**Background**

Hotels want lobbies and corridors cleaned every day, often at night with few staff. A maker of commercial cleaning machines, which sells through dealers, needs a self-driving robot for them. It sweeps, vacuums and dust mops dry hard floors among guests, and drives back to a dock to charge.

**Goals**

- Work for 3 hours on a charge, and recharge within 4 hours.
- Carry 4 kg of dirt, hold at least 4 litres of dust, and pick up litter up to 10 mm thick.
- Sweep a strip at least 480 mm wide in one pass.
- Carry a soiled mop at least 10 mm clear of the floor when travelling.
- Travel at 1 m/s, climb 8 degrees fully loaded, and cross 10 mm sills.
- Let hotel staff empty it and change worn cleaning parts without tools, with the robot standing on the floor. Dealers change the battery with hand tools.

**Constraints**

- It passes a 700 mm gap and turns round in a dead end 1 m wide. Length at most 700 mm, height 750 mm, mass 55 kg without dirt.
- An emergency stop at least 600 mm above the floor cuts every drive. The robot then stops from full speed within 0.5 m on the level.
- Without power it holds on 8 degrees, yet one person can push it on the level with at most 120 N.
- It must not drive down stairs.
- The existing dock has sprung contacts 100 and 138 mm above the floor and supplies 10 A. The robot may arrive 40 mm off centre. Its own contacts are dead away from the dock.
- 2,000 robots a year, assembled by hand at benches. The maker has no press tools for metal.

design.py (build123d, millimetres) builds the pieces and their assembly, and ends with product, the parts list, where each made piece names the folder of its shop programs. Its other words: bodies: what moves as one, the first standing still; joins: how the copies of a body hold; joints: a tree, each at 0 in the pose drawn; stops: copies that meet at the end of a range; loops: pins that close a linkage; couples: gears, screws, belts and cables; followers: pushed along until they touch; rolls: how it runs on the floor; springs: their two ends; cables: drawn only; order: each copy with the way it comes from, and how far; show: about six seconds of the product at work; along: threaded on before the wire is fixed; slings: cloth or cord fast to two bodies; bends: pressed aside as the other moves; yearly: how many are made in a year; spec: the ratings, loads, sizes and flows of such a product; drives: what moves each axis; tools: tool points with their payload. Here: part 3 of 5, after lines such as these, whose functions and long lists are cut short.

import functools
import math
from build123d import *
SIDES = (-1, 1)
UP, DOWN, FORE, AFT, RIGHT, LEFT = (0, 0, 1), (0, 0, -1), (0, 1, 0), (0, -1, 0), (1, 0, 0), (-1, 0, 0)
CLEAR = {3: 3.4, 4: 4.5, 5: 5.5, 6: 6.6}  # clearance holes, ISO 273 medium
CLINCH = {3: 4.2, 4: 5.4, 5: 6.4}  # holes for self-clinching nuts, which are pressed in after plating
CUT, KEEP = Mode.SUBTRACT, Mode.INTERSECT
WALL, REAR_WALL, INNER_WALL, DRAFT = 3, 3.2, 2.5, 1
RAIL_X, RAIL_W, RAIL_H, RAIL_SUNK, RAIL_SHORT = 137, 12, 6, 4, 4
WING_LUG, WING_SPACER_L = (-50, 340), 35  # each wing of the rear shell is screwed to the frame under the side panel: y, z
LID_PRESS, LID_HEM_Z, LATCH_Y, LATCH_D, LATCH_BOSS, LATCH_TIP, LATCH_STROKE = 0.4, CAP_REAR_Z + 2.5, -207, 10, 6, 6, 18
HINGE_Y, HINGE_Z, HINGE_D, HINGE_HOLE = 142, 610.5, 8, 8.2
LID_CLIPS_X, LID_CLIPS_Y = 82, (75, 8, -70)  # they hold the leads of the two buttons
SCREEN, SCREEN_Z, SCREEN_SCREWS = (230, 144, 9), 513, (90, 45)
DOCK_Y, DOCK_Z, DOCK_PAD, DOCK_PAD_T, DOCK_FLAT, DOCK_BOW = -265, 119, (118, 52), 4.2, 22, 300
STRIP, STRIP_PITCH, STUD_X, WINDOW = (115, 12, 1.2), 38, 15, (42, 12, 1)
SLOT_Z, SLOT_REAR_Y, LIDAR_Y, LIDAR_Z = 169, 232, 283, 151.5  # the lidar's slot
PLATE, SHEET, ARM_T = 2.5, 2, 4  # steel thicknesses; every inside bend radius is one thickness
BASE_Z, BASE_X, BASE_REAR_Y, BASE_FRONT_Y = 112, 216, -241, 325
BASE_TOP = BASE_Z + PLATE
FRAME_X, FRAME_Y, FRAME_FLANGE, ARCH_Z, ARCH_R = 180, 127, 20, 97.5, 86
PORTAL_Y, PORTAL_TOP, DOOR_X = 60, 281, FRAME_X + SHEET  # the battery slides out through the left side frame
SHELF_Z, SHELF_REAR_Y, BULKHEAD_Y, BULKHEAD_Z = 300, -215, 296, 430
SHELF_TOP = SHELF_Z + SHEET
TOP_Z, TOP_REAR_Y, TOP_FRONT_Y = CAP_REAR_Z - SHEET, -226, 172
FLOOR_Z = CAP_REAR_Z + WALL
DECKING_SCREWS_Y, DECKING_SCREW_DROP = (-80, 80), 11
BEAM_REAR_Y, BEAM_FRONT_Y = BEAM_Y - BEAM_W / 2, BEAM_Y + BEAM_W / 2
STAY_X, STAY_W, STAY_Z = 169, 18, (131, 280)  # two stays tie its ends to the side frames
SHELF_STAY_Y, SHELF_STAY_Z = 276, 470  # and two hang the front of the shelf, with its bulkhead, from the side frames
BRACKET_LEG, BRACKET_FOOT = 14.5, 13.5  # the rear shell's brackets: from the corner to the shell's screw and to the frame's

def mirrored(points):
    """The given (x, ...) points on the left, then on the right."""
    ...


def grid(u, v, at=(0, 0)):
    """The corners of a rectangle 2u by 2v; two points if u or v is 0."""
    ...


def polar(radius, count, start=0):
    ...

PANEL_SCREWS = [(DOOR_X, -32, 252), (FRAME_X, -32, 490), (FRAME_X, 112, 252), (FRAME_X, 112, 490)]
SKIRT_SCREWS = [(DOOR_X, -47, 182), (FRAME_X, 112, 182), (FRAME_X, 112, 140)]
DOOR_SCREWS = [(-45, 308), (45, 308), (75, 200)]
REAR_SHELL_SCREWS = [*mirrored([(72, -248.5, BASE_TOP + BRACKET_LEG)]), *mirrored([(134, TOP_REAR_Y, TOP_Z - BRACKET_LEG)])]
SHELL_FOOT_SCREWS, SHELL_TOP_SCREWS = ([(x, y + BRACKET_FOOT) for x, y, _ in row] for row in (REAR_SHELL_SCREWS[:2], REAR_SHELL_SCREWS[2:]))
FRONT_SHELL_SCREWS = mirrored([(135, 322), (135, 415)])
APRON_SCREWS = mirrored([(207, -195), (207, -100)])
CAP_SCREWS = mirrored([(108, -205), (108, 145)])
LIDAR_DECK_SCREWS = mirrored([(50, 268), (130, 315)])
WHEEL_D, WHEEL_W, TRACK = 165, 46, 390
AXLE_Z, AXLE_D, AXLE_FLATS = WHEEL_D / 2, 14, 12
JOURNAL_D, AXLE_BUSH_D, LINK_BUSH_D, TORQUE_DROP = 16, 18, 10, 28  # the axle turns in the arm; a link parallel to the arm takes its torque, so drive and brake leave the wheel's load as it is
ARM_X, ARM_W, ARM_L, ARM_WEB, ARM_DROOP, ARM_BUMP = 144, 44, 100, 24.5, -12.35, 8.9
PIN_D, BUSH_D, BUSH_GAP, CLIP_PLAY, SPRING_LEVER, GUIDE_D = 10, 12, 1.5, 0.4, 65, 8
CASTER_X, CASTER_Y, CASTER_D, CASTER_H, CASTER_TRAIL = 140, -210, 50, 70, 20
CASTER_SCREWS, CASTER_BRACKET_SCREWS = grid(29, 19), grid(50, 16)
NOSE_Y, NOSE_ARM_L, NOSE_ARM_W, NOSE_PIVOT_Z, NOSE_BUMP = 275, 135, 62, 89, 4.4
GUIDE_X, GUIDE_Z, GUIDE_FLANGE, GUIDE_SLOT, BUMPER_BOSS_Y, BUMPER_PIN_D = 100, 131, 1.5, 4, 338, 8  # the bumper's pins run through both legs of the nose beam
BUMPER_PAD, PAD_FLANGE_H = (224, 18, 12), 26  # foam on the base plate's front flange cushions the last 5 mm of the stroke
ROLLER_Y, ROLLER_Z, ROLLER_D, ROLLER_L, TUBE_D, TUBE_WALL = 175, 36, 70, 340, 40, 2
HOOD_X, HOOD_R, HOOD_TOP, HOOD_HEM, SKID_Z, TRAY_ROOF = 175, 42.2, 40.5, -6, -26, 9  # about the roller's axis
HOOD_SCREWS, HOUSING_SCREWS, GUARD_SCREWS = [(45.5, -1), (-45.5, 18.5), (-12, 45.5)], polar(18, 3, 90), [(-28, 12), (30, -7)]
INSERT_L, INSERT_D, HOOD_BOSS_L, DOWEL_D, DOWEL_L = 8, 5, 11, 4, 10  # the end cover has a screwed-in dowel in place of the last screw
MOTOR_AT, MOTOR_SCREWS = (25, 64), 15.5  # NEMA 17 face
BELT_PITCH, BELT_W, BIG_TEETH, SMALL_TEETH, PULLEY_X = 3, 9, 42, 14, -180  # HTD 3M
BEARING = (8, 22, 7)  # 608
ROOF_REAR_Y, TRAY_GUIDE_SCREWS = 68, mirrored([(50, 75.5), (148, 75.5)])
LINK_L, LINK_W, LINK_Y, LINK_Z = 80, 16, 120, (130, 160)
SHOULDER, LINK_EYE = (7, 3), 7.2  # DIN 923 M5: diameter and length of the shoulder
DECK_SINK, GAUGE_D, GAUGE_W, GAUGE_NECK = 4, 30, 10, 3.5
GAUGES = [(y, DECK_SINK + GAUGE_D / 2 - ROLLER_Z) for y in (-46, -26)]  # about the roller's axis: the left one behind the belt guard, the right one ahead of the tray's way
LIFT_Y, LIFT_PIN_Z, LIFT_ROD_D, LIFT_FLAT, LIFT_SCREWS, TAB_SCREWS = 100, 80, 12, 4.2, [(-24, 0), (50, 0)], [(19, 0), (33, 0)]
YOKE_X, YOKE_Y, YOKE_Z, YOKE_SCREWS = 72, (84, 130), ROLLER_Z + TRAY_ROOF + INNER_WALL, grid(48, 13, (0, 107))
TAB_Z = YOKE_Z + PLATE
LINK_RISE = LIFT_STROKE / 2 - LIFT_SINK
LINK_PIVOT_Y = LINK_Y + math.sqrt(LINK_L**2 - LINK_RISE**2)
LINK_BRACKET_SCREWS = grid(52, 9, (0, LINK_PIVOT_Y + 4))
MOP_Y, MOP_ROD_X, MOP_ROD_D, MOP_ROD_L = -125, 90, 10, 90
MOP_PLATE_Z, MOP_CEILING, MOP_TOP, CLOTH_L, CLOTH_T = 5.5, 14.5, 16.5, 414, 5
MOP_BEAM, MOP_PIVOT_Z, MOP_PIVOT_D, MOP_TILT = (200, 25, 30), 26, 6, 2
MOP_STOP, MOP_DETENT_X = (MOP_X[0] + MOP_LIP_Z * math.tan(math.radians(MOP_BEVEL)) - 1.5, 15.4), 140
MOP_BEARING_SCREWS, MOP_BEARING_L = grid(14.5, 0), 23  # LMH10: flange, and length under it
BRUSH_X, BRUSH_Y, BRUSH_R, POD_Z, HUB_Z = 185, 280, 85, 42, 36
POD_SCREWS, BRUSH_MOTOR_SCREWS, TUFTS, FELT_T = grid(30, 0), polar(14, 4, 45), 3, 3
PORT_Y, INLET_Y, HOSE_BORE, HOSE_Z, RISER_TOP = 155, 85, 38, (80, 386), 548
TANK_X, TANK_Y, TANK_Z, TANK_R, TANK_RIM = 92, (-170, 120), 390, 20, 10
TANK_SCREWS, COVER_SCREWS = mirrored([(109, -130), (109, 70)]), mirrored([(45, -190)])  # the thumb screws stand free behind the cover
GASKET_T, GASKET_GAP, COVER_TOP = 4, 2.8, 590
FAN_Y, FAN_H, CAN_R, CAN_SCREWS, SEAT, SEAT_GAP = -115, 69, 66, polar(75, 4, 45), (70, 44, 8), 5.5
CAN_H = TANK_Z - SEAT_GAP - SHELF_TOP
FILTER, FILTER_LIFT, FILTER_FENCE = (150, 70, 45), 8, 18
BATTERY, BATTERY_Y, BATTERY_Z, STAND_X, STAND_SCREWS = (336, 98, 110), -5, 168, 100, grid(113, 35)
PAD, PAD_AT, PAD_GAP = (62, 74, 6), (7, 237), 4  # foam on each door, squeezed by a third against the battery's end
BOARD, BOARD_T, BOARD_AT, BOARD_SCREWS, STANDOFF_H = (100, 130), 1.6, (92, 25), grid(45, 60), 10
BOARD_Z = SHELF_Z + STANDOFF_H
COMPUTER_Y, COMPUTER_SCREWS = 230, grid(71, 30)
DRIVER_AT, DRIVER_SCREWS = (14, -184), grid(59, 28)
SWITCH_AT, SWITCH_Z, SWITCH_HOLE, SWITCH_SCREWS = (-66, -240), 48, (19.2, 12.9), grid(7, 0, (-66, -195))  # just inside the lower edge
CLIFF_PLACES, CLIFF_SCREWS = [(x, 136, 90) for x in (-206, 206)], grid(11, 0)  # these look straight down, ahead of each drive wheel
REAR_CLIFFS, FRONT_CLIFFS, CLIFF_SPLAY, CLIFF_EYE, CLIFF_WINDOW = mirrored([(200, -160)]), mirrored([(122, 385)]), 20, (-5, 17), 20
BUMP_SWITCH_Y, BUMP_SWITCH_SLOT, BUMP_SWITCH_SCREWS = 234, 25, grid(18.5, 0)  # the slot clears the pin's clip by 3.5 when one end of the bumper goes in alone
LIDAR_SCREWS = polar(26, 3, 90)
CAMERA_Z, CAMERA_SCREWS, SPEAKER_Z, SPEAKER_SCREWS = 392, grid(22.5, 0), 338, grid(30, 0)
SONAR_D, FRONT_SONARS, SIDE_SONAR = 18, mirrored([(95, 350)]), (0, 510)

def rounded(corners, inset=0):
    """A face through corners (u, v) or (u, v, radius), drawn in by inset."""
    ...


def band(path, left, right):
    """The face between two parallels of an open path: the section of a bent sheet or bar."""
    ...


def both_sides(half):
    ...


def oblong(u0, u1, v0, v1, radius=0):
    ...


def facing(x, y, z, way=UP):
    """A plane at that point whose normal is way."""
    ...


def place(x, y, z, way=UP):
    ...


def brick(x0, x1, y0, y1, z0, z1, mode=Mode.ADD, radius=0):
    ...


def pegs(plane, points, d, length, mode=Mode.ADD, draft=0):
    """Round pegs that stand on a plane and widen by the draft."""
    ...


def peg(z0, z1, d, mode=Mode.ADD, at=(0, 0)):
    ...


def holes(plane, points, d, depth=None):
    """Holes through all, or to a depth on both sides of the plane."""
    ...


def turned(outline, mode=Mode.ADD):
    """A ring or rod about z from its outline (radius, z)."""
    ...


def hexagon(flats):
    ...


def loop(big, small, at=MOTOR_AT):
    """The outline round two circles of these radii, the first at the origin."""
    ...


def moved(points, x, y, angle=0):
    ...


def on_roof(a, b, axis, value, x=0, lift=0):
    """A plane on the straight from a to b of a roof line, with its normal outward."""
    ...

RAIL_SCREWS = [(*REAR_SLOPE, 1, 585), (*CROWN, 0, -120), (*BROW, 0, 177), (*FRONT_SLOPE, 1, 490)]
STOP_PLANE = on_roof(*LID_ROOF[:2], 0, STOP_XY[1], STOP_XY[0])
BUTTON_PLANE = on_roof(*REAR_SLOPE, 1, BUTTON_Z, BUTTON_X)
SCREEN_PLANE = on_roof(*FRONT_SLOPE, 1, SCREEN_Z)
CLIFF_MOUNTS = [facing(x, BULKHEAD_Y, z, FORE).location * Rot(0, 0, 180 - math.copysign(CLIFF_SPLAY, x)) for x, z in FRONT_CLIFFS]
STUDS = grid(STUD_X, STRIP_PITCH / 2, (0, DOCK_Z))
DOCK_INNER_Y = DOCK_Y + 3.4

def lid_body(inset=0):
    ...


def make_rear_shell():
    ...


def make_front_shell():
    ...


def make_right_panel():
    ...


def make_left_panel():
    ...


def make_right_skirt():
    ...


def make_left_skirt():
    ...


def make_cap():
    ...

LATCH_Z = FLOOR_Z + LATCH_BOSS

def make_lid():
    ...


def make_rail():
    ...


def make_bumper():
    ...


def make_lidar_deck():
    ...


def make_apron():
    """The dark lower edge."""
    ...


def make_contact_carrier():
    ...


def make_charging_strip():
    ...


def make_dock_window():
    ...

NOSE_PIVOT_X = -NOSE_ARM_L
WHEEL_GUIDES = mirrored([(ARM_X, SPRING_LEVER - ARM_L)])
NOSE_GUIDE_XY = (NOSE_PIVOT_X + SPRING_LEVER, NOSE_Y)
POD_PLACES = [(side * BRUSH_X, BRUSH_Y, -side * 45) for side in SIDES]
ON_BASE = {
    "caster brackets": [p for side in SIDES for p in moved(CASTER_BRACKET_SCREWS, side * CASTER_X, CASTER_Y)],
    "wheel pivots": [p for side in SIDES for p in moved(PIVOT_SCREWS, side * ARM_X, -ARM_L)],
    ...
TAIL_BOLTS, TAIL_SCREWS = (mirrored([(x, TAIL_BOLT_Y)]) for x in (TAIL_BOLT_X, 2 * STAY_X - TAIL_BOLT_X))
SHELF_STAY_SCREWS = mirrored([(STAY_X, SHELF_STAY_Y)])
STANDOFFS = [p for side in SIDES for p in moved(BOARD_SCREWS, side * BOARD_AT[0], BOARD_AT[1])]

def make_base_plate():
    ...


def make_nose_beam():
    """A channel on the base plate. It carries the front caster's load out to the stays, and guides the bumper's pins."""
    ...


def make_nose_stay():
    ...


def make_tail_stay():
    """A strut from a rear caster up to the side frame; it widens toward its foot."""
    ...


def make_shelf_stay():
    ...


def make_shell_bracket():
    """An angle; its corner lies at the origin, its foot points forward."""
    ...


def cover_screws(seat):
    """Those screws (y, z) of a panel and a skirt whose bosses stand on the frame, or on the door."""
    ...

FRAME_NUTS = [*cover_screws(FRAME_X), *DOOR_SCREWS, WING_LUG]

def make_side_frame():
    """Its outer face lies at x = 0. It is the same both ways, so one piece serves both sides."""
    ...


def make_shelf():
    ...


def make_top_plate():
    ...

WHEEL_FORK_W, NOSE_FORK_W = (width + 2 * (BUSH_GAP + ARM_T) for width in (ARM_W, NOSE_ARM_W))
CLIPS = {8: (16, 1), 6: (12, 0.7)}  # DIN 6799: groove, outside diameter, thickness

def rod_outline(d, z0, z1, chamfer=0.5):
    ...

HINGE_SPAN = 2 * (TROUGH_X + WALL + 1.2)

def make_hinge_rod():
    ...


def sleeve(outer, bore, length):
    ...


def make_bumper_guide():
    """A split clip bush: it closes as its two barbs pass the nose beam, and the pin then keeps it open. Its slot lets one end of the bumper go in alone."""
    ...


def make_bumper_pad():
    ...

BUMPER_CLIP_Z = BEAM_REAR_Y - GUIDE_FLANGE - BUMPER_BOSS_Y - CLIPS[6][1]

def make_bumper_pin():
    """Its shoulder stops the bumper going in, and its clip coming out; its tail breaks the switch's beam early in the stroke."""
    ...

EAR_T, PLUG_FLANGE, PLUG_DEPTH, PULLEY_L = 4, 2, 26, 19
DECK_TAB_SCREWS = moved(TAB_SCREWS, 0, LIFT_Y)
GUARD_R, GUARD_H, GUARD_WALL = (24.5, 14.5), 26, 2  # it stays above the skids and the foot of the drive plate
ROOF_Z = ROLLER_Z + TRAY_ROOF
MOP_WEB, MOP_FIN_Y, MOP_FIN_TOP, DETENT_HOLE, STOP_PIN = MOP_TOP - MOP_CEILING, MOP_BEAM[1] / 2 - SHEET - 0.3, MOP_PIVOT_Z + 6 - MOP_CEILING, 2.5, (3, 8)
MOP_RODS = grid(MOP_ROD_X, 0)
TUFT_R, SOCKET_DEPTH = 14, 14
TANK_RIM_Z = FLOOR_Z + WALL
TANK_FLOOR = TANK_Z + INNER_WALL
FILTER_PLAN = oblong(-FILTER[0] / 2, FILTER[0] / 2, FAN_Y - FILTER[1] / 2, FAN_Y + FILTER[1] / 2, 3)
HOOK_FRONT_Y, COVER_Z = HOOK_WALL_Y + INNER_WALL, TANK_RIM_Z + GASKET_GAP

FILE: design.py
@functools.cache
def make_fan_can():
    r = CAN_R - CAN_H * math.tan(math.radians(DRAFT))
    with BuildPart() as can:
        turned([(0, 0), (CAN_R, 0), (r, CAN_H, 5), (0, CAN_H)])
        with BuildSketch():
            for u, v in CAN_SCREWS:
                SlotCenterPoint((0.8 * u, 0.8 * v), (u, v), 13)
        extrude(amount=3)
        turned([(0, 0), (CAN_R - INNER_WALL, 0), (r - INNER_WALL, CAN_H - INNER_WALL, 2.5), (0, CAN_H - INNER_WALL)], CUT)
        holes(Plane.XY, [(0, 0)], SEAT[1])
        holes(Plane.XY, CAN_SCREWS, CLEAR[4], 4)
    return can.part


LINER = (126, 6, 70)  # outside diameter, wall, length


@functools.cache
def make_can_liner():
    return sleeve(LINER[0], LINER[0] - 2 * LINER[1], LINER[2])


@functools.cache
def make_fan_seat():
    return sleeve(*SEAT)


# ---- Circuit boards

BATTERY_VOLTS, MAIN_FUSE_AT = 25.6, (-27, 42)
SIGNAL_CABLE = ("GND", "GND", "LOGIC", "MOTOR_COIL", "RUN_COIL", "STOP_CLEAR", "BATTERY_VOLTS", "DOCK_VOLTS", "MOTOR_VOLTS", "BRAKE_COIL",
                "FAN_SPEED", "FAN_TACHO", "ROLLER_SPEED", "ROLLER_TACHO")
# Where the leads plug in: x, y on the board
POWER_PLUGS = {"battery": (-27, 56), "roller": (0, 56), "computer": (16, 56), "stop": (31, 56), "control": (44, 0), "brakes": (43, -34),
               "charge": (-28, -56), "wheels": (-4, -56), "fan": (17, -56), "switch": (32, -56), "small motors": (31, -14)}
CONTROL_PLUGS = {"computer": (-31, 57), "left brush": (-16, 57), "right brush": (-4, 57), "deck lift": (12, 57), "battery": (30, 57), "power": (-44, 0),
                 "mop lift": (-26, -57), "wheels": (-8, -57), "rear": (14, -57), "sides": (44, 46), "front": (44, 30), "sonars": (44, 0), "lid": (44, -30), "small motors": (-43, 27)}


def bare_board(pegs_at=()):
    with BuildPart() as board:
        with BuildSketch():
            RectangleRounded(*BOARD, 3)
        extrude(amount=BOARD_T)
        holes(Plane.XY, BOARD_SCREWS, 3.2)
        if pegs_at:
            holes(Plane.XY, pegs_at, 2.4)
    return board.part


@functools.cache
def make_power_board():
    return bare_board([MAIN_FUSE_AT])


@functools.cache
def make_control_board():
    return bare_board()


# ---- Standard parts


def shank(d, length):
    return [(0, -length), (0.39 * d, -length), (d / 2, 0.12 * d - length), (d / 2, 0)]


def hex_socket(top, flats, depth):
    extrude(Pos(0, 0, top) * hexagon(flats), -depth, mode=CUT)


def cross_recess(top, span):
    for a, b in ((span / 2, span / 10), (span / 10, span / 2)):
        brick(-a, a, -b, b, top - span / 2.5, top, CUT)


@functools.cache
def make_button_screw(d, length):
    with BuildPart() as screw:
        turned([*shank(d, length), (0.95 * d, 0), (0.95 * d, 0.08 * d), (0.86 * d, 0.22 * d), (0.39 * d, 0.55 * d), (0, 0.55 * d)])
        hex_socket(0.55 * d, 0.6 * d, 0.33 * d)
    return screw.part


@functools.cache
def make_pan_screw(length):
    with BuildPart() as screw:
        turned([*shank(3, length), (2.8, 0), (2.8, 1.1), (1.6, 2.4), (0, 2.4)])
        cross_recess(2.4, 3)
    return screw.part


@functools.cache
def make_tapping_screw():
    with BuildPart() as screw:
        turned([(0, -13), (0.4, -13), (2.1, -9.6), (2.1, 0), (4, 0), (4, 2), (2.6, 3.5), (0, 3.5)])
        cross_recess(3.5, 4.4)
    return screw.part


@functools.cache
def make_set_screw():
    with BuildPart() as screw:
        turned([*shank(3, 4), (0, 0)])
        hex_socket(0, 1.5, 1.5)
    return screw.part


@functools.cache
def make_link_screw():
    """DIN 923 M5; z = 0 is the end of its shoulder."""
    d, length = SHOULDER
    with BuildPart() as screw:
        turned([*shank(5, 7), (d / 2, 0), (d / 2, length), (5.5, length), (5.5, length + 2.7, 0.5), (0, length + 2.7)])
        brick(-6, 6, -0.6, 0.6, length + 1.4, length + 3, CUT)
    return screw.part


SHOULDER_SCREWS = {8: (6, 11, 13, 5.5), 6: (5, 9.5, 10, 4.5)}  # shoulder: thread, its length, head across and high


@functools.cache
def make_guide_bolt(d, length):
    """ISO 7379; z = 0 is the end of its shoulder."""
    thread, reach, head, height = SHOULDER_SCREWS[d]
    with BuildPart() as bolt:
        turned([*shank(thread, reach), (d / 2, 0), (d / 2, length), (head / 2, length), (head / 2, length + height, 0.5), (0, length + height)])
        hex_socket(length + height, d / 2, 3)
    return bolt.part


@functools.cache
def make_thumb_screw(length):
    with BuildPart() as screw:
        turned([*shank(4, length), (4, 0), (4, 6), (8, 6), (8, 9.5, 0.5), (0, 9.5)])
        pegs(Plane.XY.offset(6), polar(8.2, 16), 1.4, 4, CUT)
    return screw.part


@functools.cache
def make_nut(d, flats, height, collar=0):
    with BuildPart() as nut:
        corner = flats / math.sqrt(3)
        turned([(d / 2, 0), (flats / 2, 0), (corner + 0.01, 0.14 * height), (corner + 0.01, 0.86 * height), (flats / 2, height), (d / 2, height)])
        extrude(hexagon(flats), height, mode=KEEP)
        if collar:
            turned([(d / 2, height), (0.47 * flats, height), (0.4 * flats, height + collar), (d / 2, height + collar)])
    return nut.part


@functools.cache
def make_clinch_nut(d, body, height):
    with BuildPart() as nut:
        turned([(d / 2, -0.9), (CLINCH[d] / 2, -0.9), (CLINCH[d] / 2, 0), (body / 2, 0), (body / 2, height), (d / 2, height)])
    return nut.part


@functools.cache
def make_clip(groove):
    """It opens toward +x."""
    outside, t = CLIPS[groove]
    with BuildPart() as clip:
        with BuildSketch():
            Circle(outside / 2)
            Circle(groove / 2, mode=CUT)
            Polygon((0, -0.38 * groove), (outside, -0.55 * groove), (outside, 0.55 * groove), (0, 0.38 * groove), align=None, mode=CUT)
        extrude(amount=t)
    return clip.part


@functools.cache
def make_disc(d, height):
    with BuildPart() as disc:
        turned(rod_outline(d, 0, height, 0.2))
    return disc.part


@functools.cache
def make_stud():
    with BuildPart() as stud:
        turned([(0, 0), (2, 0), (2, 19.5), (1.55, 20), (0, 20)])
    return stud.part


@functools.cache
def make_ring(outer, bore, length):
    return sleeve(outer, bore, length)


@functools.cache
def make_insert():
    with BuildPart() as insert:
        turned(oblong(2, INSERT_D / 2, -INSERT_L, 0))
    return insert.part


@functools.cache
def make_bush(shaft, seat, length=4, flange_t=1, flange_w=4):
    """z = 0 is the underside of its flange."""
    with BuildPart() as bush:
        r, rim, lead_in = shaft / 2 + 0.02, shaft / 2 + flange_w, length / 10
        turned([(r, flange_t), (rim, flange_t), (rim, 0), (seat / 2, 0), (seat / 2, lead_in - length), (seat / 2 - lead_in, -length), (r, -length)])
    return bush.part


@functools.cache
def make_cover_dowel():
    """DIN 427 M4; z = 0 is where its thread ends and its plain shank begins."""
    with BuildPart() as dowel:
        turned(rod_outline(DOWEL_D, -DOWEL_L / 2, DOWEL_L / 2))
        brick(-3, 3, -0.3, 0.3, DOWEL_L / 2 - 1.2, DOWEL_L, CUT)
    return dowel.part


def make_dowel(d, length):
    with BuildPart() as dowel:
        turned(rod_outline(d, 0, length, d / 10))
    return dowel.part


@functools.cache
def make_wing_spacer():
    with BuildPart() as spacer:
        extrude(hexagon(7), WING_SPACER_L)
        turned([*shank(4, 6), (0, 0)])
        peg(WING_SPACER_L - 10, WING_SPACER_L, 4, CUT)
    return spacer.part


DETENT_BALL, DETENT_STROKE = 3, 0.9


@functools.cache
def make_mop_detent():
    """A ball plunger."""
    with BuildPart() as plunger:
        turned(rod_outline(5, 0, 14))
        with Locations((0, 0, DETENT_BALL / 2 - DETENT_STROKE)):
            Sphere(DETENT_BALL / 2)
        hex_socket(14, 2.5, 2.5)
    return plunger.part


@functools.cache
def make_grommet(hole, t, bore):
    with BuildPart() as grommet:
        r = hole / 2
        turned([(bore / 2, -1.5, 0.8), (r + 1, -1.5, 1), (r + 1, 0), (r, 0), (r, t), (r + 2, t), (r + 2, t + 1.5, 1), (bore / 2, t + 1.5, 1)])
    return grommet.part


CLIP_EYE_Z = 4


@functools.cache
def make_cable_clip():
    with BuildPart() as clip:
        brick(-9, 9, -5, 5, 0, 1.5, radius=2)
        with BuildSketch(Plane.XZ), Locations((0, CLIP_EYE_Z)):
            SlotOverall(11, 6.6)
            SlotOverall(8.6, 4.2, mode=CUT)
        extrude(amount=2.5, both=True)
    return clip.part


@functools.cache
def make_ring_lug():
    with BuildPart() as lug:
        with BuildSketch():
            Circle(4)
            with Locations((6, 0)):
                Rectangle(12, 5)
            Circle(2.15, mode=CUT)
        extrude(amount=0.8)
        pegs(facing(8, 0, 2.6, RIGHT), [(0, 0)], 5, 9)
    return lug.part



# From the wheel's middle to the axle's shoulder, to the end of its journal and to its tip
AXLE_SHOULDER = TRACK / 2 - ARM_X - ARM_W / 2 - 1
JOURNAL_END = AXLE_SHOULDER + ARM_W + 2.5
AXLE_IN = JOURNAL_END + ARM_T + 19

@functools.cache
def make_hub_stator():
    r, journal = AXLE_D / 2, JOURNAL_D / 2
    with BuildPart() as stator:
        turned([(4, -AXLE_IN), (r - 1, -AXLE_IN), (r, 1 - AXLE_IN), (r, -JOURNAL_END), (journal, -JOURNAL_END), (journal, -AXLE_SHOULDER), (10, -AXLE_SHOULDER), (10, -12), (58, -12), (58, 12),
                (10, 12), (10, 19), (0, 19), (0, -14), (4, -14)])
        for side in SIDES:
            brick(-8, 8, *sorted((side * AXLE_FLATS / 2, side * 8)), -AXLE_IN, -JOURNAL_END, CUT)
    return stator.part


@functools.cache
def make_hub_wheel():
    r, w = WHEEL_D / 2, WHEEL_W / 2
    with BuildPart() as wheel:
        turned([(10.05, -w), (24, -w), (28, 4 - w), (62, 4 - w), (65, -w), (r, -w, 8), (r, w, 8), (65, w), (62, w - 4), (28, w - 4), (24, w), (0, w), (0, 19.1), (10.05, 19.1), (10.05, 13), (59, 13), (59, -13), (10.05, -13)])
        for z in (-8, 8):
            turned(oblong(r - 2, r + 1, z - 1.2, z + 1.2), CUT)
        pegs(Plane.XY.offset(w - 6), polar(45, 6), 16, 4, CUT)
    return wheel.part


@functools.cache
def make_caster_plate():
    with BuildPart() as plate:
        brick(-35, 35, -25, 25, CASTER_H - PLATE, CASTER_H, radius=5)
        turned([(0, 44), (5, 44), (5, 61), (20, 61, 2), (20, CASTER_H - PLATE), (0, CASTER_H - PLATE)])
        holes(Plane.XY, CASTER_SCREWS, CLEAR[5])
    return plate.part


@functools.cache
def make_caster_fork():
    y, z = -CASTER_TRAIL, CASTER_D / 2
    with BuildPart() as fork:
        turned([(0, 54), (18, 54, 2), (18, 60.95), (0, 60.95)])
        extrude(Plane.YZ * rounded([(12, 55), (y - 12, 55, 14), (y - 23, z + 2, 16), (y - 12, z - 14, 14), (y + 14, z - 12, 12), (12, 38, 8)]), 8.5, both=True)
        peg(43.9, 61, 10.1, CUT)
        holes(Plane.YZ, [(y, z)], 6.1)
    return fork.part


@functools.cache
def make_caster_wheels():
    r = CASTER_D / 2
    half = [(3, 9), (r, 9, 2), (r, 23, 4), (r - 7, 23), (r - 8, 21), (5, 21), (4, 23), (0, 23)]
    with BuildPart() as wheels:
        turned([*half, *[(u, -v, *rest) for u, v, *rest in reversed(half)]])
    return wheels.part


@functools.cache
def make_actuator():
    with BuildPart() as case:
        brick(-30, 56, -15, 15, 0, 3, radius=6)
        brick(-16, 42, -15, 15, 3, 28, radius=5)
        peg(28, 105, 22)
        peg(28, 84, 26, at=(27, 0))
        brick(22, 32, -4, 4, 84, 90)
        peg(0, 100, LIFT_ROD_D + 0.1, CUT)
        holes(Plane.XY, LIFT_SCREWS, CLEAR[4], 4)
    return case.part


@functools.cache
def make_lift_rod():
    pin = LIFT_PIN_Z - BASE_TOP
    with BuildPart() as rod:
        turned(rod_outline(LIFT_ROD_D, pin - 7, 60))
        brick(LIFT_FLAT, 10, -10, 10, pin - 8, pin + 28, CUT)
        holes(Plane.YZ, [(0, pin)], 5)
    return rod.part


@functools.cache
def make_mop_rod():
    with BuildPart() as rod:
        turned(rod_outline(MOP_ROD_D, 0, MOP_ROD_L))
        peg(0, 14, 5, CUT)
    return rod.part


@functools.cache
def make_linear_bearing():
    with BuildPart() as bearing:
        extrude(rounded(both_sides([(8, -12.5, 8), (22, 0, 5), (8, 12.5, 8)])), 6)
        peg(-MOP_BEARING_L, 0, 19)
        holes(Plane.XY, [(0, 0)], MOP_ROD_D + 0.04)
        holes(Plane.XY, MOP_BEARING_SCREWS, CLEAR[4])
    return bearing.part


MOTOR_L = 78


@functools.cache
def make_roller_motor():
    with BuildPart() as case:
        brick(-21, 21, -21, 21, 0, MOTOR_L, radius=5)
        peg(-2, 0, 22)
        brick(-8, 8, 21, 27, MOTOR_L - 14, MOTOR_L - 4)
        peg(-2, 60, 5.05, CUT)
        pegs(Plane.XY, grid(MOTOR_SCREWS, MOTOR_SCREWS), 3, 6, CUT)
    return case.part


@functools.cache
def make_roller_rotor():
    with BuildPart() as rotor:
        turned(rod_outline(5, HOOD_X + PULLEY_X - PULLEY_L, 59.9))
    return rotor.part


def tip_radius(teeth):
    return teeth * BELT_PITCH / (2 * math.pi) - 0.38


@functools.cache
def make_pulley(teeth, bore, flanged):
    r, face = tip_radius(teeth), BELT_W + 1
    with BuildPart() as pulley:
        peg(-1 - face, -1, 2 * r)
        pegs(Plane.XY.offset(-1 - face), polar(r - 0.3, teeth), 1.8, face, CUT)
        peg(-PULLEY_L, -1 - face, bore + 8)
        if flanged:
            peg(-1, 0, 2 * r + 5)
            peg(-2 - face, -1 - face, 2 * r + 5)
        holes(Plane.XY, [(0, 0)], bore)
        for way in (RIGHT, FORE):
            pegs(facing(0, 0, 3.5 - PULLEY_L, way), [(0, 0)], 3, 12, CUT)
    return pulley.part


@functools.cache
def make_belt():
    big, small = tip_radius(BIG_TEETH), tip_radius(SMALL_TEETH)
    with BuildPart() as belt:
        extrude(loop(big + 1.3, small + 1.3), -BELT_W)
        extrude(loop(big + 0.01, small + 0.01), -BELT_W, mode=CUT)
    return belt.part


GAUGE_THREAD = 5


@functools.cache
def make_gauge_stud():
    """z = 0 is the face that bears on the plate."""
    tip = GAUGE_NECK + GAUGE_W
    with BuildPart() as stud:
        turned([*shank(5, GAUGE_THREAD), (5, 0), (5, GAUGE_NECK - 0.05), (4, GAUGE_NECK - 0.05), (4, tip - 1.95), (6, tip - 1.95), (6, tip, 0.5), (0, tip)])
        hex_socket(tip, 4, 3)
    return stud.part


@functools.cache
def make_gauge_wheel():
    r = GAUGE_D / 2
    with BuildPart() as wheel:
        turned([(4.03, 0), (r, 0, 2), (r, GAUGE_W, 2), (6.5, GAUGE_W), (6.5, GAUGE_W - 2), (4.03, GAUGE_W - 2)])
    return wheel.part


@functools.cache
def make_bristle_sleeve():
    """Five rows of bristles, laid as a chevron whose ends lead, so that they feed litter to the middle."""
    r, half = TUBE_D / 2, ROLLER_L / 2 - PLUG_FLANGE
    star = [point for k in range(5) for point in moved([(r + 2, -2), (ROLLER_D / 2 - 0.1, -2.5), (ROLLER_D / 2 - 0.1, 2.5), (r + 2, 2), polar(r + 3, 1, 36)[0]], 0, 0, 72 * k)]
    with BuildPart() as bristles:
        loft([Pos(0, 0, half * k / 6) * Rot(0, 0, -12 * abs(k)) * rounded(star) for k in range(-6, 7)], ruled=True)
        peg(-half, half, TUBE_D + 0.1, CUT)
    return bristles.part


@functools.cache
def make_brush_motor():
    with BuildPart() as case:
        turned([(3.03, -2.4), (6, -2.4), (6, 0), (18.5, 0), (18.5, 27), (17, 27), (17, 72, 1), (0, 72), (0, 15), (3.03, 15)])
        brick(-5, 5, -3, 3, 72, 78)
        pegs(Plane.XY, BRUSH_MOTOR_SCREWS, 3, 6, CUT)
    return case.part


@functools.cache
def make_brush_shaft():
    end = HUB_Z - SOCKET_DEPTH - POD_Z - INNER_WALL
    with BuildPart() as shaft:
        turned(rod_outline(6, end, 14.9, 0.4))
        brick(2.5, 4, -4, 4, end, end + SOCKET_DEPTH + 1, CUT)
    return shaft.part


@functools.cache
def make_tuft():
    """Its ferrule stands on the z axis; z = 0 is the hub's top."""
    root, floor = -SOCKET_DEPTH - 3, 1 - HUB_Z
    with BuildPart() as tuft:
        turned(rod_outline(5, root - 3, -INNER_WALL, 0.3))
        for angle in (-16, -8, 0, 8, 16):
            extrude(Rot(0, 0, angle) * (Plane.XZ * band([(0, root), (32, floor, 30), (BRUSH_R - TUFT_R, floor)], 1, 1)), 1.1, both=True)
    return tuft.part


@functools.cache
def make_fan():
    with BuildPart() as case:
        turned([(0, 0), (35, 0, 2), (35, 40), (50, 40, 2), (50, FAN_H, 4), (18, FAN_H), (18, FAN_H - 2), (47.5, FAN_H - 2), (47.5, 43), (2.55, 43), (2.55, 15), (0, 15)])
        pegs(Plane.XY.offset(39), polar(41.5, 12), 9, 5, CUT)
    return case.part


@functools.cache
def make_impeller():
    with BuildPart() as impeller:
        turned([(0, 15.1), (2.5, 15.1), (2.5, 47), (42, 47), (42, 48.5), (6, 48.5), (3, 56), (0, 56)])
        for k in range(9):
            extrude(Pos(0, 0, 48) * Rot(0, 0, 40 * k) * band([(13, 0), (26, 8, 25), (30, 28)], 0.4, 0.4), 14)
    return impeller.part


CUFF_L = 26


@functools.cache
def make_hose_cuff():
    return sleeve(HOSE_BORE + 4, HOSE_BORE - 1, CUFF_L)


@functools.cache
def make_hose():
    """A stretch hose between two cuffs; it folds up as the deck lifts."""
    low, high, folds = HOSE_Z[0] + CUFF_L, HOSE_Z[1] - CUFF_L, 40

    def ring(z, d):
        share = min(max((z - 170) / (high - 170), 0), 1)
        return Face(Wire.make_circle(d / 2, Plane((0, PORT_Y + (INLET_Y - PORT_Y) * (1 - math.cos(math.pi * share)) / 2, z))))

    levels = [low + (high - low) * k / folds for k in range(folds + 1)]
    with BuildPart() as hose:
        loft([ring(z, HOSE_BORE + 4 + 4 * (k % 2)) for k, z in enumerate(levels)], ruled=True)
        loft([ring(z, HOSE_BORE) for z in (low - 1, *levels[2:-1:2], high + 1)], ruled=True, mode=CUT)
    return hose.part


@functools.cache
def make_hose_clip():
    r = HOSE_BORE / 2 + 2
    with BuildPart() as clip:
        peg(0, 10, 2 * r + 2)
        for x in (-6, 4.8):
            brick(x, x + 1.2, r - 2, r + 5, 2, 8)
        peg(0, 10, 2 * r, CUT)
    return clip.part


@functools.cache
def make_filter():
    with BuildPart() as cartridge:
        extrude(rounded(FILTER_PLAN), FILTER[2])
        for z0, z1 in ((0, 8), (FILTER[2] - 20, FILTER[2])):
            for k in range(-8, 9):
                brick(8 * k - 2.5, 8 * k + 2.5, FAN_Y - FILTER[1] / 2 + 4, FAN_Y + FILTER[1] / 2 - 4, z0, z1, CUT)
    return cartridge.part


@functools.cache
def make_bag():
    """Its fill tube slips over the riser, and the collar at the tube's top grips the riser's tip."""
    x, rear, front, top = TANK_X - 7, FAN_Y + FILTER[1] / 2 + 5, TANK_Y[1] - 7, COVER_TOP - 6 - TANK_FLOOR
    collar, inlet = RISER_TOP - TANK_FLOOR - 4, (0, INLET_Y)
    with BuildPart() as bag:
        brick(-x, x, rear, front, 0, top, radius=18)
        fillet(bag.edges().group_by(Axis.Z)[-1], 14)
        brick(1.5 - x, x - 1.5, rear + 1.5, front - 1.5, 6, top - 12, CUT, 16.5)
        peg(0, collar, HOSE_BORE + 5, at=inlet)
        peg(0, collar - 4, HOSE_BORE + 2, CUT, inlet)
        peg(0, collar, HOSE_BORE - 3.6, CUT, inlet)
    return bag.part


BATTERY_PLUG_X, BATTERY_PLUG_Z = -150, (252, 228)  # keyed sockets for power and CAN, in reach of the left door


@functools.cache
def make_battery():
    x, y, h = BATTERY[0] / 2, BATTERY[1] / 2, BATTERY[2]
    pad = (PAD_AT[0] - BATTERY_Y, PAD_AT[1] - BATTERY_Z)
    with BuildPart() as battery:
        brick(-x, x, -y, y, 0, h)
        fillet(battery.edges(), 4)
        with BuildSketch(Plane.YZ), Locations(pad):  # a raised grip on each end
            RectangleRounded(PAD[0], PAD[1] - 2, 5)
        extrude(amount=FRAME_X - PAD_GAP, both=True)
        for z, (half_w, half_h) in zip(BATTERY_PLUG_Z, ((10, 6), (7, 4))):
            brick(BATTERY_PLUG_X - half_w, BATTERY_PLUG_X + half_w, y, y + 8, z - BATTERY_Z - half_h, z - BATTERY_Z + half_h)
    return battery.part


def finned_case(length, width, height, screws):
    """A box of electronics on a flange, with cooling fins on top."""
    with BuildPart() as case:
        brick(-screws[-1][0] - 6, screws[-1][0] + 6, -width / 2, width / 2, 0, 2, radius=4)
        brick(-length / 2, length / 2, -width / 2, width / 2, 2, height, radius=3)
        for k in range(-5, 6):
            brick(length * k / 12 - 2.5, length * k / 12 + 2.5, -width, width, height - 8, height, CUT)
        for side in SIDES:
            for y in (-16, 0, 16):
                brick(*sorted((side * length / 2, side * (length / 2 + 5))), y - 6, y + 6, 10, 19)
        holes(Plane.XY, screws, CLEAR[4])
    return case.part


@functools.cache
def make_computer():
    return finned_case(130, 90, 42, COMPUTER_SCREWS)


@functools.cache
def make_wheel_driver():
    return finned_case(106, 84, 31, DRIVER_SCREWS)


@functools.cache
def make_lidar():
    with BuildPart() as lidar:
        turned([(0, 0), (35, 0, 1), (35, 21, 2), (29, 22), (28, 41, 4), (0, 41)])
        pegs(Plane.XY, LIDAR_SCREWS, 3, 7, CUT)
    return lidar.part


@functools.cache
def make_camera():
    with BuildPart() as camera:
        with BuildSketch():
            SlotOverall(90, 25)
        extrude(amount=29)
        pegs(Plane.XY.offset(28), [(-30, 0), (-8, 0), (14, 0), (32, 0)], 10, 1, CUT)
        pegs(Plane.XY, CAMERA_SCREWS, 3, 6, CUT)
    return camera.part


@functools.cache
def make_speaker():
    with BuildPart() as speaker:
        brick(-35, 35, -8, 8, 0, 2, radius=6)
        turned([(0, 0), (24, 0), (24, 20, 1), (21, 20), (7, 14), (0, 16)])
        holes(Plane.XY, SPEAKER_SCREWS, CLEAR[3])
    return speaker.part


@functools.cache
def make_sonar():
    r = SONAR_D / 2
    with BuildPart() as sonar:
        turned([(0, -22), (r - 0.6, -22), (r, -21.4), (r, 0), (r + 3, 0), (r + 3, 3), (r, 3), (r, 30, 1), (r - 2, 30), (r - 2, 29.4), (0, 29.4)])
    return sonar.part


@functools.cache
def make_cliff_sensor():
    with BuildPart() as sensor:
        brick(-15, 15, -6.5, 6.5, -2, 0, radius=3)
        brick(-7, 7, -6.5, 6.5, -18, -2, radius=1)
        pegs(Plane.XY.offset(-18), grid(3.2, 0), 4.5, 1, CUT)
        holes(Plane.XY, CLIFF_SCREWS, CLEAR[3])
    return sensor.part


@functools.cache
def make_slant_sensor():
    """It looks along (0, -1, 1) from CLIFF_EYE."""
    y, z = CLIFF_EYE
    with BuildPart() as sensor:
        brick(-15, 15, -6.5, 6.5, 0, 2, radius=3)
        extrude(Plane.YZ * rounded([(6.5, 2), (6.5, z - 1.5, 1), (y + 5, z + 5, 1), (y - 5, z - 5, 1), (-6.5, z - 8.5), (-6.5, 2)]), 7, both=True)
        pegs(facing(0, y, z, (0, 1, -1)), grid(3.2, 0), 4.5, 1, CUT)
        holes(Plane.XY, CLIFF_SCREWS, CLEAR[3])
    return sensor.part


@functools.cache
def make_bumper_switch():
    half = BUMP_SWITCH_SLOT / 2
    with BuildPart() as switch:
        brick(-half - 10, half + 10, -6, 6, 0, 2, radius=3)
        brick(-half - 2.5, half + 2.5, -6, 6, 2, GUIDE_Z - BASE_TOP + 5, radius=1)
        brick(-half, half, -7, 7, GUIDE_Z - BASE_TOP - 9, 40, CUT)
        holes(Plane.XY, BUMP_SWITCH_SCREWS, CLEAR[3])
    return switch.part


@functools.cache
def make_dock_sensor():
    with BuildPart() as sensor:
        brick(-20, 20, -6.5, 6.5, 0, 10, radius=1.5)
        pegs(Plane.XY.offset(-2), [(-10, 0), (0, 0), (10, 0)], 5, 2)
    return sensor.part


@functools.cache
def make_main_switch():
    with BuildPart() as switch:
        brick(-10.5, 10.5, -7.5, 7.5, 0, 2)
        brick(-9.5, 9.5, -6.35, 6.35, -11, 0)
        extrude(Plane.XZ * rounded([(-8.3, 2), (8.3, 2), (8.3, 3), (-8.3, 5)]), 5, both=True)
        for x in (-3.5, 3.5):
            brick(x - 0.4, x + 0.4, -2.4, 2.4, -17, -11)
    return switch.part


@functools.cache
def make_screen():
    w, h, t = SCREEN
    with BuildPart() as screen:
        brick(-w / 2, w / 2, -h / 2, h / 2, 0, t, radius=8)
        chamfer(screen.edges().group_by(Axis.Z)[-1], 2)
        brick(-108, 108, -66, 66, t - 0.4, t, CUT)
        pegs(Plane.XY, grid(*SCREEN_SCREWS), 3, 6.5, CUT)
    return screen.part


@functools.cache
def make_stop_body():
    with BuildPart() as body:
        turned([(0, -38), (9, -38), (9, -22), (11, -22), (11, 0), (14.5, 0), (14.5, 3, 1), (6.05, 3), (6.05, -8), (0, -8)])
    return body.part


@functools.cache
def make_stop_head():
    with BuildPart() as head:
        turned([(0, -4), (6, -4), (6, 7), (15, 7, 1), (15, 13.5, 3), (8, 15.5, 12), (0, 15.5)])
    return head.part


@functools.cache
def make_lid_latch():
    """z = 0 is the underside of its collar."""
    r = LATCH_D / 2
    grip = r + 0.1
    with BuildPart() as case:
        turned([(0, -50), (r - 0.5, -50), (r, -49.5), (r, -13), (grip, -11), (grip, 0), (r + 1, 0), (r + 1, 1), (3.05, 1), (3.05, -30), (0, -30)])
    return case.part


@functools.cache
def make_latch_plunger():
    with BuildPart() as plunger:
        turned([(0, -26), (3, -26), (3, LATCH_TIP - 2), (4.5, LATCH_TIP - 2), (4.5, LATCH_TIP, 0.8), (0, LATCH_TIP)])
    return plunger.part


@functools.cache
def make_start_button():
    with BuildPart() as button:
        turned([(0, -18), (4, -18), (4, 0), (5, 0), (5, 1), (4, 1.8), (3, 1.8), (3, 1.4), (0, 1.4)])
    return button.part


# ---- Where the pieces sit. Of a pair, copy 1 is the left one

ACROSS = (LEFT, RIGHT)
CASTERS = [*mirrored([(CASTER_X, CASTER_Y)]), (0, NOSE_Y)]
CASTER_NAMES = ("left caster", "right caster", "front caster")
WHEEL_PIVOTS = [Pos(side * ARM_X, -ARM_L, AXLE_Z) for side in SIDES]
NOSE_PIVOT = Pos(NOSE_PIVOT_X, NOSE_Y, NOSE_PIVOT_Z) * Rot(0, 0, -90)
PIN_AXES = [pivot * place(0, 0, 0, RIGHT) for pivot in (*WHEEL_PIVOTS, NOSE_PIVOT)]
ARM_WIDTHS, FORK_WIDTHS = (ARM_W, ARM_W, NOSE_ARM_W), (WHEEL_FORK_W, WHEEL_FORK_W, NOSE_FORK_W)
LEVER_X, TORQUE_Z = TRACK / 2 - JOURNAL_END - ARM_T, AXLE_Z - TORQUE_DROP  # the inner faces of the torque lever and of the wheel's fork lie in one plane
TORQUE_LINK_X = LEVER_X - 1.1 - ARM_T / 2  # behind the flanges of its bushes
HINGE_AXIS = place(0, HINGE_Y, HINGE_Z, RIGHT)
LINK_SLOPE = math.degrees(math.asin(LINK_RISE / LINK_L))
LINKS = [(side, z) for side in SIDES for z in LINK_Z]
LINK_X = YOKE_X + SHOULDER[1] / 2
MOTOR_Y, MOTOR_Z = ROLLER_Y + MOTOR_AT[0], ROLLER_Z + MOTOR_AT[1]
PODS = [Pos(x, y) * Rot(0, 0, angle) for x, y, angle in POD_PLACES]
BRUSHES = [Pos(side * BRUSH_X, BRUSH_Y) * Rot(0, 0, 90 + 90 * side) for side in SIDES]
BUMPER_PINS = [place(side * GUIDE_X, BUMPER_BOSS_Y, GUIDE_Z, FORE) for side in SIDES]
FAN_Z = SHELF_TOP + SEAT_GAP
MOP_PIVOT = place(0, MOP_Y + MOP_BEAM[1] / 2, MOP_PIVOT_Z, AFT)
DETENT_Z = MOP_PLATE_Z + 2 + math.sqrt(DETENT_BALL**2 - DETENT_HOLE**2) / 2 - DETENT_BALL / 2 + DETENT_STROKE
SLANT_SENSORS = [*[place(x, y, BASE_Z, DOWN) * Rot(0, 0, 180) for x, y in REAR_CLIFFS], *CLIFF_MOUNTS]
SHELL_BRACKETS = [*[Pos(x, y, BASE_TOP) for x, y, _ in REAR_SHELL_SCREWS[:2]], *[Pos(x, y, TOP_Z) * Rot(0, 180, 0) for x, y, _ in REAR_SHELL_SCREWS[2:]]]
GAUGE_SEATS = [place(side * (HOOD_X + SHEET), ROLLER_Y + y, ROLLER_Z + z, way) for side, way, (y, z) in zip(SIDES, ACROSS, GAUGES)]
NUT_H = 3.2
LUGS = [place(-STUD_X, DOCK_INNER_Y + NUT_H, DOCK_Z + side * STRIP_PITCH / 2, FORE) * Rot(0, 0, angle) for side, angle in zip(SIDES, (-125, -90))]
SONARS = [*[place(x, BULKHEAD_Y, z, FORE) for x, z in FRONT_SONARS], *[place(side * FRAME_X, *SIDE_SONAR, way) for side, way in zip(SIDES, ACROSS)]]


def level(points, z, way=UP):
    return [place(x, y, z, way) for x, y in points]


def upright(points, y, way):
    return [place(x, y, z, way) for x, z in points]


def sideways(points, x):
    """Points (y, z) on both flanks, facing outward."""
    return [place(side * x, y, z, way) for side, way in zip(SIDES, ACROSS) for y, z in points]


def on_roller(points, x, way=RIGHT):
    """Points (y, z) about the roller's axis."""
    return [place(x, ROLLER_Y + y, ROLLER_Z + z, way) for y, z in points]


def roller_ends(x):
    return sideways([(ROLLER_Y, ROLLER_Z)], x)


def behind(spot, depth):
    """The far side of a wall of that depth, facing away."""
    return spot * place(0, 0, -depth, DOWN)


def clips(axis, span):
    return [axis * Rot(0, 0, 90) * flip * Pos(0, 0, span / 2 + CLIP_PLAY + 0.025) for flip in (Rot(180, 0, 0), Pos())]


def on_covers(screws):
    return [spot for x, y, z in screws for spot in sideways([(y, z)], x + INNER_WALL)]


def under_lid(x, y):
    point, normal = max(lid_body(WALL).find_intersection_points(Axis((x, y, 500), UP)), key=lambda hit: hit[0].Z)
    return place(*point, -normal)


LID_CLIPS = [under_lid(LID_CLIPS_X, y) for y in LID_CLIPS_Y]

# The small parts, by piece and by what they serve
FITTED = {
    "Screw M5x12": {
        "caster brackets": level([p for p in ON_BASE["caster brackets"] if p not in TAIL_BOLTS], BASE_Z - PLATE, DOWN),
        "tail toes": level(TAIL_SCREWS, BASE_TOP + PLATE),
        "tail heads": upright(mirrored([(STAY_X, STAY_Z[1])]), -FRAME_Y - PLATE, AFT),
        **{name: level(moved(CASTER_SCREWS, *spot), CASTER_H - PLATE, DOWN) for name, spot in zip(CASTER_NAMES, CASTERS)},
        "nose beam": level(ON_BASE["nose beam"], BASE_Z, DOWN),
        "mop rods": level(moved(MOP_RODS, 0, MOP_Y), TAB_Z - SHEET, DOWN),
    },
    "Screw M5x16": {
        "wheel pivots": level(ON_BASE["wheel pivots"], BASE_Z - ARM_T, DOWN),
        "caster pivot": level(ON_BASE["caster pivot"], BASE_Z - ARM_T, DOWN),
        "stay feet": upright(mirrored([(STAY_X, STAY_Z[0])]), BEAM_REAR_Y + PLATE, FORE),
        "stay heads": upright(mirrored([(STAY_X, STAY_Z[1])]), FRAME_Y + ARM_T, FORE),
        "tail feet": level(TAIL_BOLTS, BASE_Z - PLATE, DOWN),
        "shelf stay feet": level(SHELF_STAY_SCREWS, SHELF_TOP + ARM_T),
        "shelf stay heads": upright(mirrored([(STAY_X, SHELF_STAY_Z)]), FRAME_Y + ARM_T, FORE),
    },
    "Screw M4x8": {
        "drive plate": on_roller(HOOD_SCREWS, -HOOD_X - SHEET, LEFT),
        "yoke": level(YOKE_SCREWS, ROOF_Z, DOWN),
        "tray guide": level(TRAY_GUIDE_SCREWS, YOKE_Z),
        "mop tab": level(moved(TAB_SCREWS, 0, MOP_Y), TAB_Z - SHEET, DOWN),
        "link bracket": level(LINK_BRACKET_SCREWS, BASE_TOP + PLATE),
        "lifts": level(ON_BASE["lifts"], BASE_TOP + 3),
        "pods": level(ON_BASE["pods"], BASE_Z - 3, DOWN),
        "lidar deck": level(LIDAR_DECK_SCREWS, BASE_TOP + INNER_WALL),
        "battery tray": level(ON_BASE["battery tray"], BASE_TOP + SHEET),
        "switch bracket": level(SWITCH_SCREWS, BASE_Z - SHEET, DOWN),
        "driver": level(ON_BASE["driver"], BASE_TOP + 2),
        "feet": level(ON_BASE["feet"], BASE_TOP + SHEET),
        "shelf": sideways([(y, SHELF_Z - DECKING_SCREW_DROP) for y in DECKING_SCREWS_Y], FRAME_X),
        "computer": level(moved(COMPUTER_SCREWS, 0, COMPUTER_Y), SHELF_TOP + 2),
        "fan can": level(moved(CAN_SCREWS, 0, FAN_Y), SHELF_TOP + 3),
        "top plate": sideways([(y, TOP_Z - DECKING_SCREW_DROP) for y in DECKING_SCREWS_Y], FRAME_X),
        "apron": level(APRON_SCREWS, BASE_Z - INNER_WALL, DOWN),
        "shell top": level(SHELL_TOP_SCREWS, TOP_Z + SHEET),
        "wings": sideways([WING_LUG], FRAME_X + WING_SPACER_L + INNER_WALL),
        "front shell": upright(FRONT_SHELL_SCREWS, BULKHEAD_Y + INNER_WALL, FORE),
        "cap": level(CAP_SCREWS, FLOOR_Z),
        "doors": sideways(DOOR_SCREWS, DOOR_X),
        "covers": on_covers(PANEL_SCREWS + SKIRT_SCREWS),
    },
    "Screw M4x10": {
        "lift tab": level(DECK_TAB_SCREWS, ROOF_Z, DOWN),
        "shell foot": level(SHELL_FOOT_SCREWS, BASE_Z - INNER_WALL, DOWN),
        "bumper": [pin * Pos(0, 0, INNER_WALL) for pin in BUMPER_PINS],
        "tank": level(TANK_SCREWS, TANK_RIM_Z),
    },
    "Screw M4x16": {"mop bearings": level(ON_BASE["mop bearings"], BASE_TOP + 6)},
    "Screw M3x6": {
        "drive housing": on_roller(HOUSING_SCREWS, -HOOD_X - SHEET, LEFT),
        "idler housing": on_roller(HOUSING_SCREWS, HOOD_X + SHEET),
        "roller motor": on_roller(grid(MOTOR_SCREWS, MOTOR_SCREWS, MOTOR_AT), -HOOD_X - SHEET, LEFT),
        "belt guard": on_roller(GUARD_SCREWS, -HOOD_X - SHEET - GUARD_WALL, LEFT),
        "left brush motor": level(moved(BRUSH_MOTOR_SCREWS, *POD_PLACES[0]), POD_Z, DOWN),
        "right brush motor": level(moved(BRUSH_MOTOR_SCREWS, *POD_PLACES[1]), POD_Z, DOWN),
        "cliff sensors": level(ON_BASE["cliff sensors"], BASE_Z - 2, DOWN),
        "front cliff sensors": [mount * Pos(u, v, 2) for mount in CLIFF_MOUNTS for u, v in CLIFF_SCREWS],
        "bumper switches": level(ON_BASE["bumper switches"], BASE_TOP + 2),
        "lidar": level(moved(LIDAR_SCREWS, 0, LIDAR_Y), LIDAR_Z - INNER_WALL, DOWN),
        "camera": upright(moved(CAMERA_SCREWS, 0, CAMERA_Z), BULKHEAD_Y - SHEET, AFT),
        "speaker": upright(moved(SPEAKER_SCREWS, 0, SPEAKER_Z), BULKHEAD_Y + 2, FORE),
        "boards": level(STANDOFFS, BOARD_Z + BOARD_T),
        "rails": [behind(on_roof(*spot, side * RAIL_X).location, RAIL_SUNK + WALL) for spot in RAIL_SCREWS for side in SIDES],
        "screen": [behind(SCREEN_PLANE.location * Pos(u, v), WALL) for u, v in grid(*SCREEN_SCREWS)],
    },
    "Shell screw": {"shell brackets": [place(x, y + SHEET, z, FORE) for x, y, z in REAR_SHELL_SCREWS]},
    "Link screw": {
        "link pivots": sideways([(LINK_PIVOT_Y, z + LINK_RISE) for z in LINK_Z], YOKE_X),
        "link ends": sideways([(LINK_Y, z) for z in LINK_Z], YOKE_X),
        "lift pin": [place(LIFT_FLAT, LIFT_Y, LIFT_PIN_Z, RIGHT)],
        "mop pin": [place(LIFT_FLAT, MOP_Y, LIFT_PIN_Z, RIGHT)],
    },
    "Torque screw": {
        f"{hand} {part}": [place(side * LEVER_X, y, TORQUE_Z, (-side, 0, 0))] for hand, side in zip(("left", "right"), SIDES) for part, y in (("lever pin", 0), ("anchor pin", -ARM_L))
    },
    "Set screw": {
        role: [place(PULLEY_X - PULLEY_L + 3.5, y, z, way) * Pos(0, 0, bore / 2 + 4) for way in (FORE, UP)]
        for role, y, z, bore in (("roller pulley", ROLLER_Y, ROLLER_Z, BEARING[0]), ("motor pulley", MOTOR_Y, MOTOR_Z, 5))
    },
    "Thumb screw": {"tank cover": level(COVER_SCREWS, COVER_Z + WALL)},
    "Cover screw": {"end cover": on_roller(HOOD_SCREWS[:2], HOOD_X + SHEET)},
    "Contact nut": {"studs": upright(STUDS, DOCK_INNER_Y, FORE), "lugs": [lug * Pos(0, 0, 0.8) for lug in LUGS]},
    "Guide nut": {"guide bolts": level([*WHEEL_GUIDES, NOSE_GUIDE_XY], BASE_TOP)},
    "Pivot clip": {"pivot pins": [clip for axis, width in zip(PIN_AXES, FORK_WIDTHS) for clip in clips(axis, width)]},
    "Shaft clip": {
        "hinge rod": clips(HINGE_AXIS, HINGE_SPAN),
        "drive spindle": roller_ends(HOOD_X)[:1],
        "idler spindle": roller_ends(HOOD_X)[1:],
        "bumper pins": [pin * Pos(0, 0, BUMPER_CLIP_Z) for pin in BUMPER_PINS],
    },
}


def nuts(*grips):
    """The places of the nuts for the screws of each role, behind the thickness that these pass."""
    return [behind(spot, grip) for role, grip in grips for roles in FITTED.values() for spot in roles.get(role, [])]


def flank_nuts(points, x, side):
    return [place(side * x, y, z, (-side, 0, 0)) for y, z in points]

# What shakes is bolted through with a lock nut; every other screw into sheet has a clinch nut, listed by the copy that it is pressed into
FITTED |= {
    "Lock nut M5": {
        **{f"{role} nuts": nuts((role, 2 * PLATE)) for role in ("caster brackets", *CASTER_NAMES, "nose beam")},
        **{f"{role} nuts": nuts((role, grip)) for role, grip in (("wheel pivots", ARM_T + PLATE), ("caster pivot", ARM_T + 2 * PLATE), ("stay feet", ARM_T + PLATE), ("stay heads", ARM_T + SHEET))},
        **{f"{role} nuts": nuts((role, grip)) for role, grip in (("tail feet", 3 * PLATE), ("tail heads", PLATE + SHEET), ("shelf stay feet", ARM_T + SHEET), ("shelf stay heads", ARM_T + SHEET))},
        "mop pivot nut": [behind(MOP_PIVOT, 0)],
    },
    "Guide nut": FITTED["Guide nut"] | {f"{role} nuts": nuts((role, ARM_T)) for role in FITTED["Torque screw"]},
    "Lock nut M4": {"mop bearings nuts": nuts(("mop bearings", 6 + PLATE))},
    "Jam nut": {f"{role} nuts": nuts((role, PLATE)) for role in ("link pivots", "link ends")},
    "Clinch nut M4": {
        "Base plate-1": nuts(*[(role, t + PLATE) for role, t in (
            ("link bracket", PLATE), ("lifts", 3), ("pods", 3), ("driver", 2), ("feet", SHEET), ("battery tray", SHEET), ("switch bracket", SHEET),
            ("apron", INNER_WALL), ("lidar deck", INNER_WALL))]),
        **{f"Side frame-{n}": flank_nuts(FRAME_NUTS, FRAME_X - SHEET, side) for n, side in enumerate(SIDES, 1)},
        **{f"Battery door-{n}": flank_nuts(cover_screws(DOOR_X), FRAME_X, side) for n, side in enumerate(SIDES, 1)},
        "Shelf-1": nuts(("shelf", 2 * SHEET), ("computer", 2 + SHEET), ("fan can", 3 + SHEET), ("front shell", INNER_WALL + SHEET)),
        "Top plate-1": nuts(("top plate", 2 * SHEET)) + level(CAP_SCREWS + TANK_SCREWS + COVER_SCREWS, TOP_Z, DOWN),
        "Yoke-1": nuts(("yoke", INNER_WALL + PLATE)),
        "Tray guide-1": nuts(("tray guide", INNER_WALL + SHEET)),
        "Lift tab-1": nuts(("lift tab", INNER_WALL + 2 * PLATE)),
        "Lift tab-2": nuts(("mop tab", SHEET + PLATE)),
        **{f"Shell bracket-{n}": [spot * Pos(0, BRACKET_FOOT, SHEET)] for n, spot in enumerate(SHELL_BRACKETS, 1)},
    },
    "Clinch nut M5": {
        "Mop carrier-1": [place(MOP_DETENT_X, MOP_Y, MOP_TOP)],
        "Base plate-1": nuts(("tail toes", 2 * PLATE)),
        **{sheet: [behind(spot, SHEET)] for sheet, spot in zip(("Drive plate-1", "End cover-1"), GAUGE_SEATS)},
    },
    "Clinch nut M3": {
        "Base plate-1": nuts(("cliff sensors", 2 + PLATE), ("bumper switches", 2 + PLATE)),
        "Shelf-1": nuts(("speaker", 2 + SHEET), ("front cliff sensors", 2 + SHEET)),
        "Drive plate-1": nuts(("belt guard", GUARD_WALL + SHEET)),
    },
}


def spots(piece):
    return [spot for role in FITTED[piece].values() for spot in role]


if __name__ == "__main__":
    assembly = Compound(children=[
        Pos(0, 0, BASE_Z) * make_base_plate(),  # Base plate-1
        *[Rot(0, 0, 90 - 90 * side) * Pos(FRAME_X, 0, 0) * make_side_frame() for side in SIDES],  # Side frame
        Pos(0, 0, BASE_TOP) * make_nose_beam(),  # Nose beam-1
        *[Pos(side * STAY_X, 0, 0) * make_nose_stay() for side in SIDES],  # Nose stay
        *[Pos(side * STAY_X, 0, 0) * make_tail_stay() for side in SIDES],  # Tail stay
        *[Pos(side * STAY_X, 0, 0) * make_shelf_stay() for side in SIDES],  # Shelf stay
        Pos(0, 0, SHELF_Z) * make_shelf(),  # Shelf-1
        Pos(0, 0, TOP_Z) * make_top_plate(),  # Top plate-1
        Pos() * make_rear_shell(),  # Rear shell-1
        *[spot * make_shell_bracket() for spot in SHELL_BRACKETS],  # Shell bracket
        *[spot * make_wing_spacer() for spot in sideways([WING_LUG], FRAME_X)],  # Wing spacer
        Pos() * make_front_shell(),  # Front shell-1
        Pos() * make_left_panel(),  # Left panel-1
        Pos() * make_right_panel(),  # Right panel-1
        Pos() * make_left_skirt(),  # Left skirt-1
        Pos() * make_right_skirt(),  # Right skirt-1
        Pos() * make_apron(),  # Apron-1
        Pos() * make_lidar_deck(),  # Lidar deck-1
        Pos() * make_cap(),  # Cap-1
        *[Pos(side * RAIL_X, 0, 0) * make_rail() for side in SIDES],  # Rail
        Pos() * make_lid(),  # Lid-1
        HINGE_AXIS * make_hinge_rod(),  # Hinge rod-1
        Pos(0, LATCH_Y, LATCH_Z) * make_lid_latch(),  # Lid latch-1
        Pos(0, LATCH_Y, LATCH_Z) * make_latch_plunger(),  # Latch plunger-1
        STOP_PLANE.location * make_stop_body(),  # Stop switch-1
        STOP_PLANE.location * make_stop_head(),  # Stop button-1
        behind(STOP_PLANE.location, WALL) * make_nut(22, 27, 5),  # Stop nut-1
        BUTTON_PLANE.location * make_start_button(),  # Start button-1
        behind(BUTTON_PLANE.location, WALL) * make_nut(8, 13, 4),  # Button nut-1
        SCREEN_PLANE.location * make_screen(),  # Screen-1
        Pos(0, DOCK_Y, DOCK_Z) * make_contact_carrier(),  # Contact carrier-1
        *[Pos(0, DOCK_Y, DOCK_Z + side * STRIP_PITCH / 2) * make_charging_strip() for side in SIDES],  # Charging strip
        *[spot * make_stud() for spot in upright(STUDS, DOCK_Y - DOCK_PAD_T - STRIP[2], FORE)],  # Contact stud
        *[spot * make_ring_lug() for spot in LUGS],  # Ring lug
        place(0, DOCK_Y - DOCK_PAD_T + WINDOW[2], DOCK_Z, AFT) * make_dock_window(),  # Dock window-1
        place(0, DOCK_Y, DOCK_Z, FORE) * make_dock_sensor(),  # Dock sensor-1
        Pos() * make_bumper(),  # Bumper-1
        *[place(side * GUIDE_X, y, GUIDE_Z, way) * make_bumper_guide() for y, way in ((BEAM_FRONT_Y, FORE), (BEAM_REAR_Y, AFT)) for side in SIDES],  # Bumper guide
        place(0, BASE_FRONT_Y, BASE_TOP - PAD_FLANGE_H + BUMPER_PAD[1] / 2 + 1, FORE) * make_bumper_pad(),  # Bumper pad-1
        *[spot * make_bumper_pin() for spot in BUMPER_PINS],  # Bumper pin
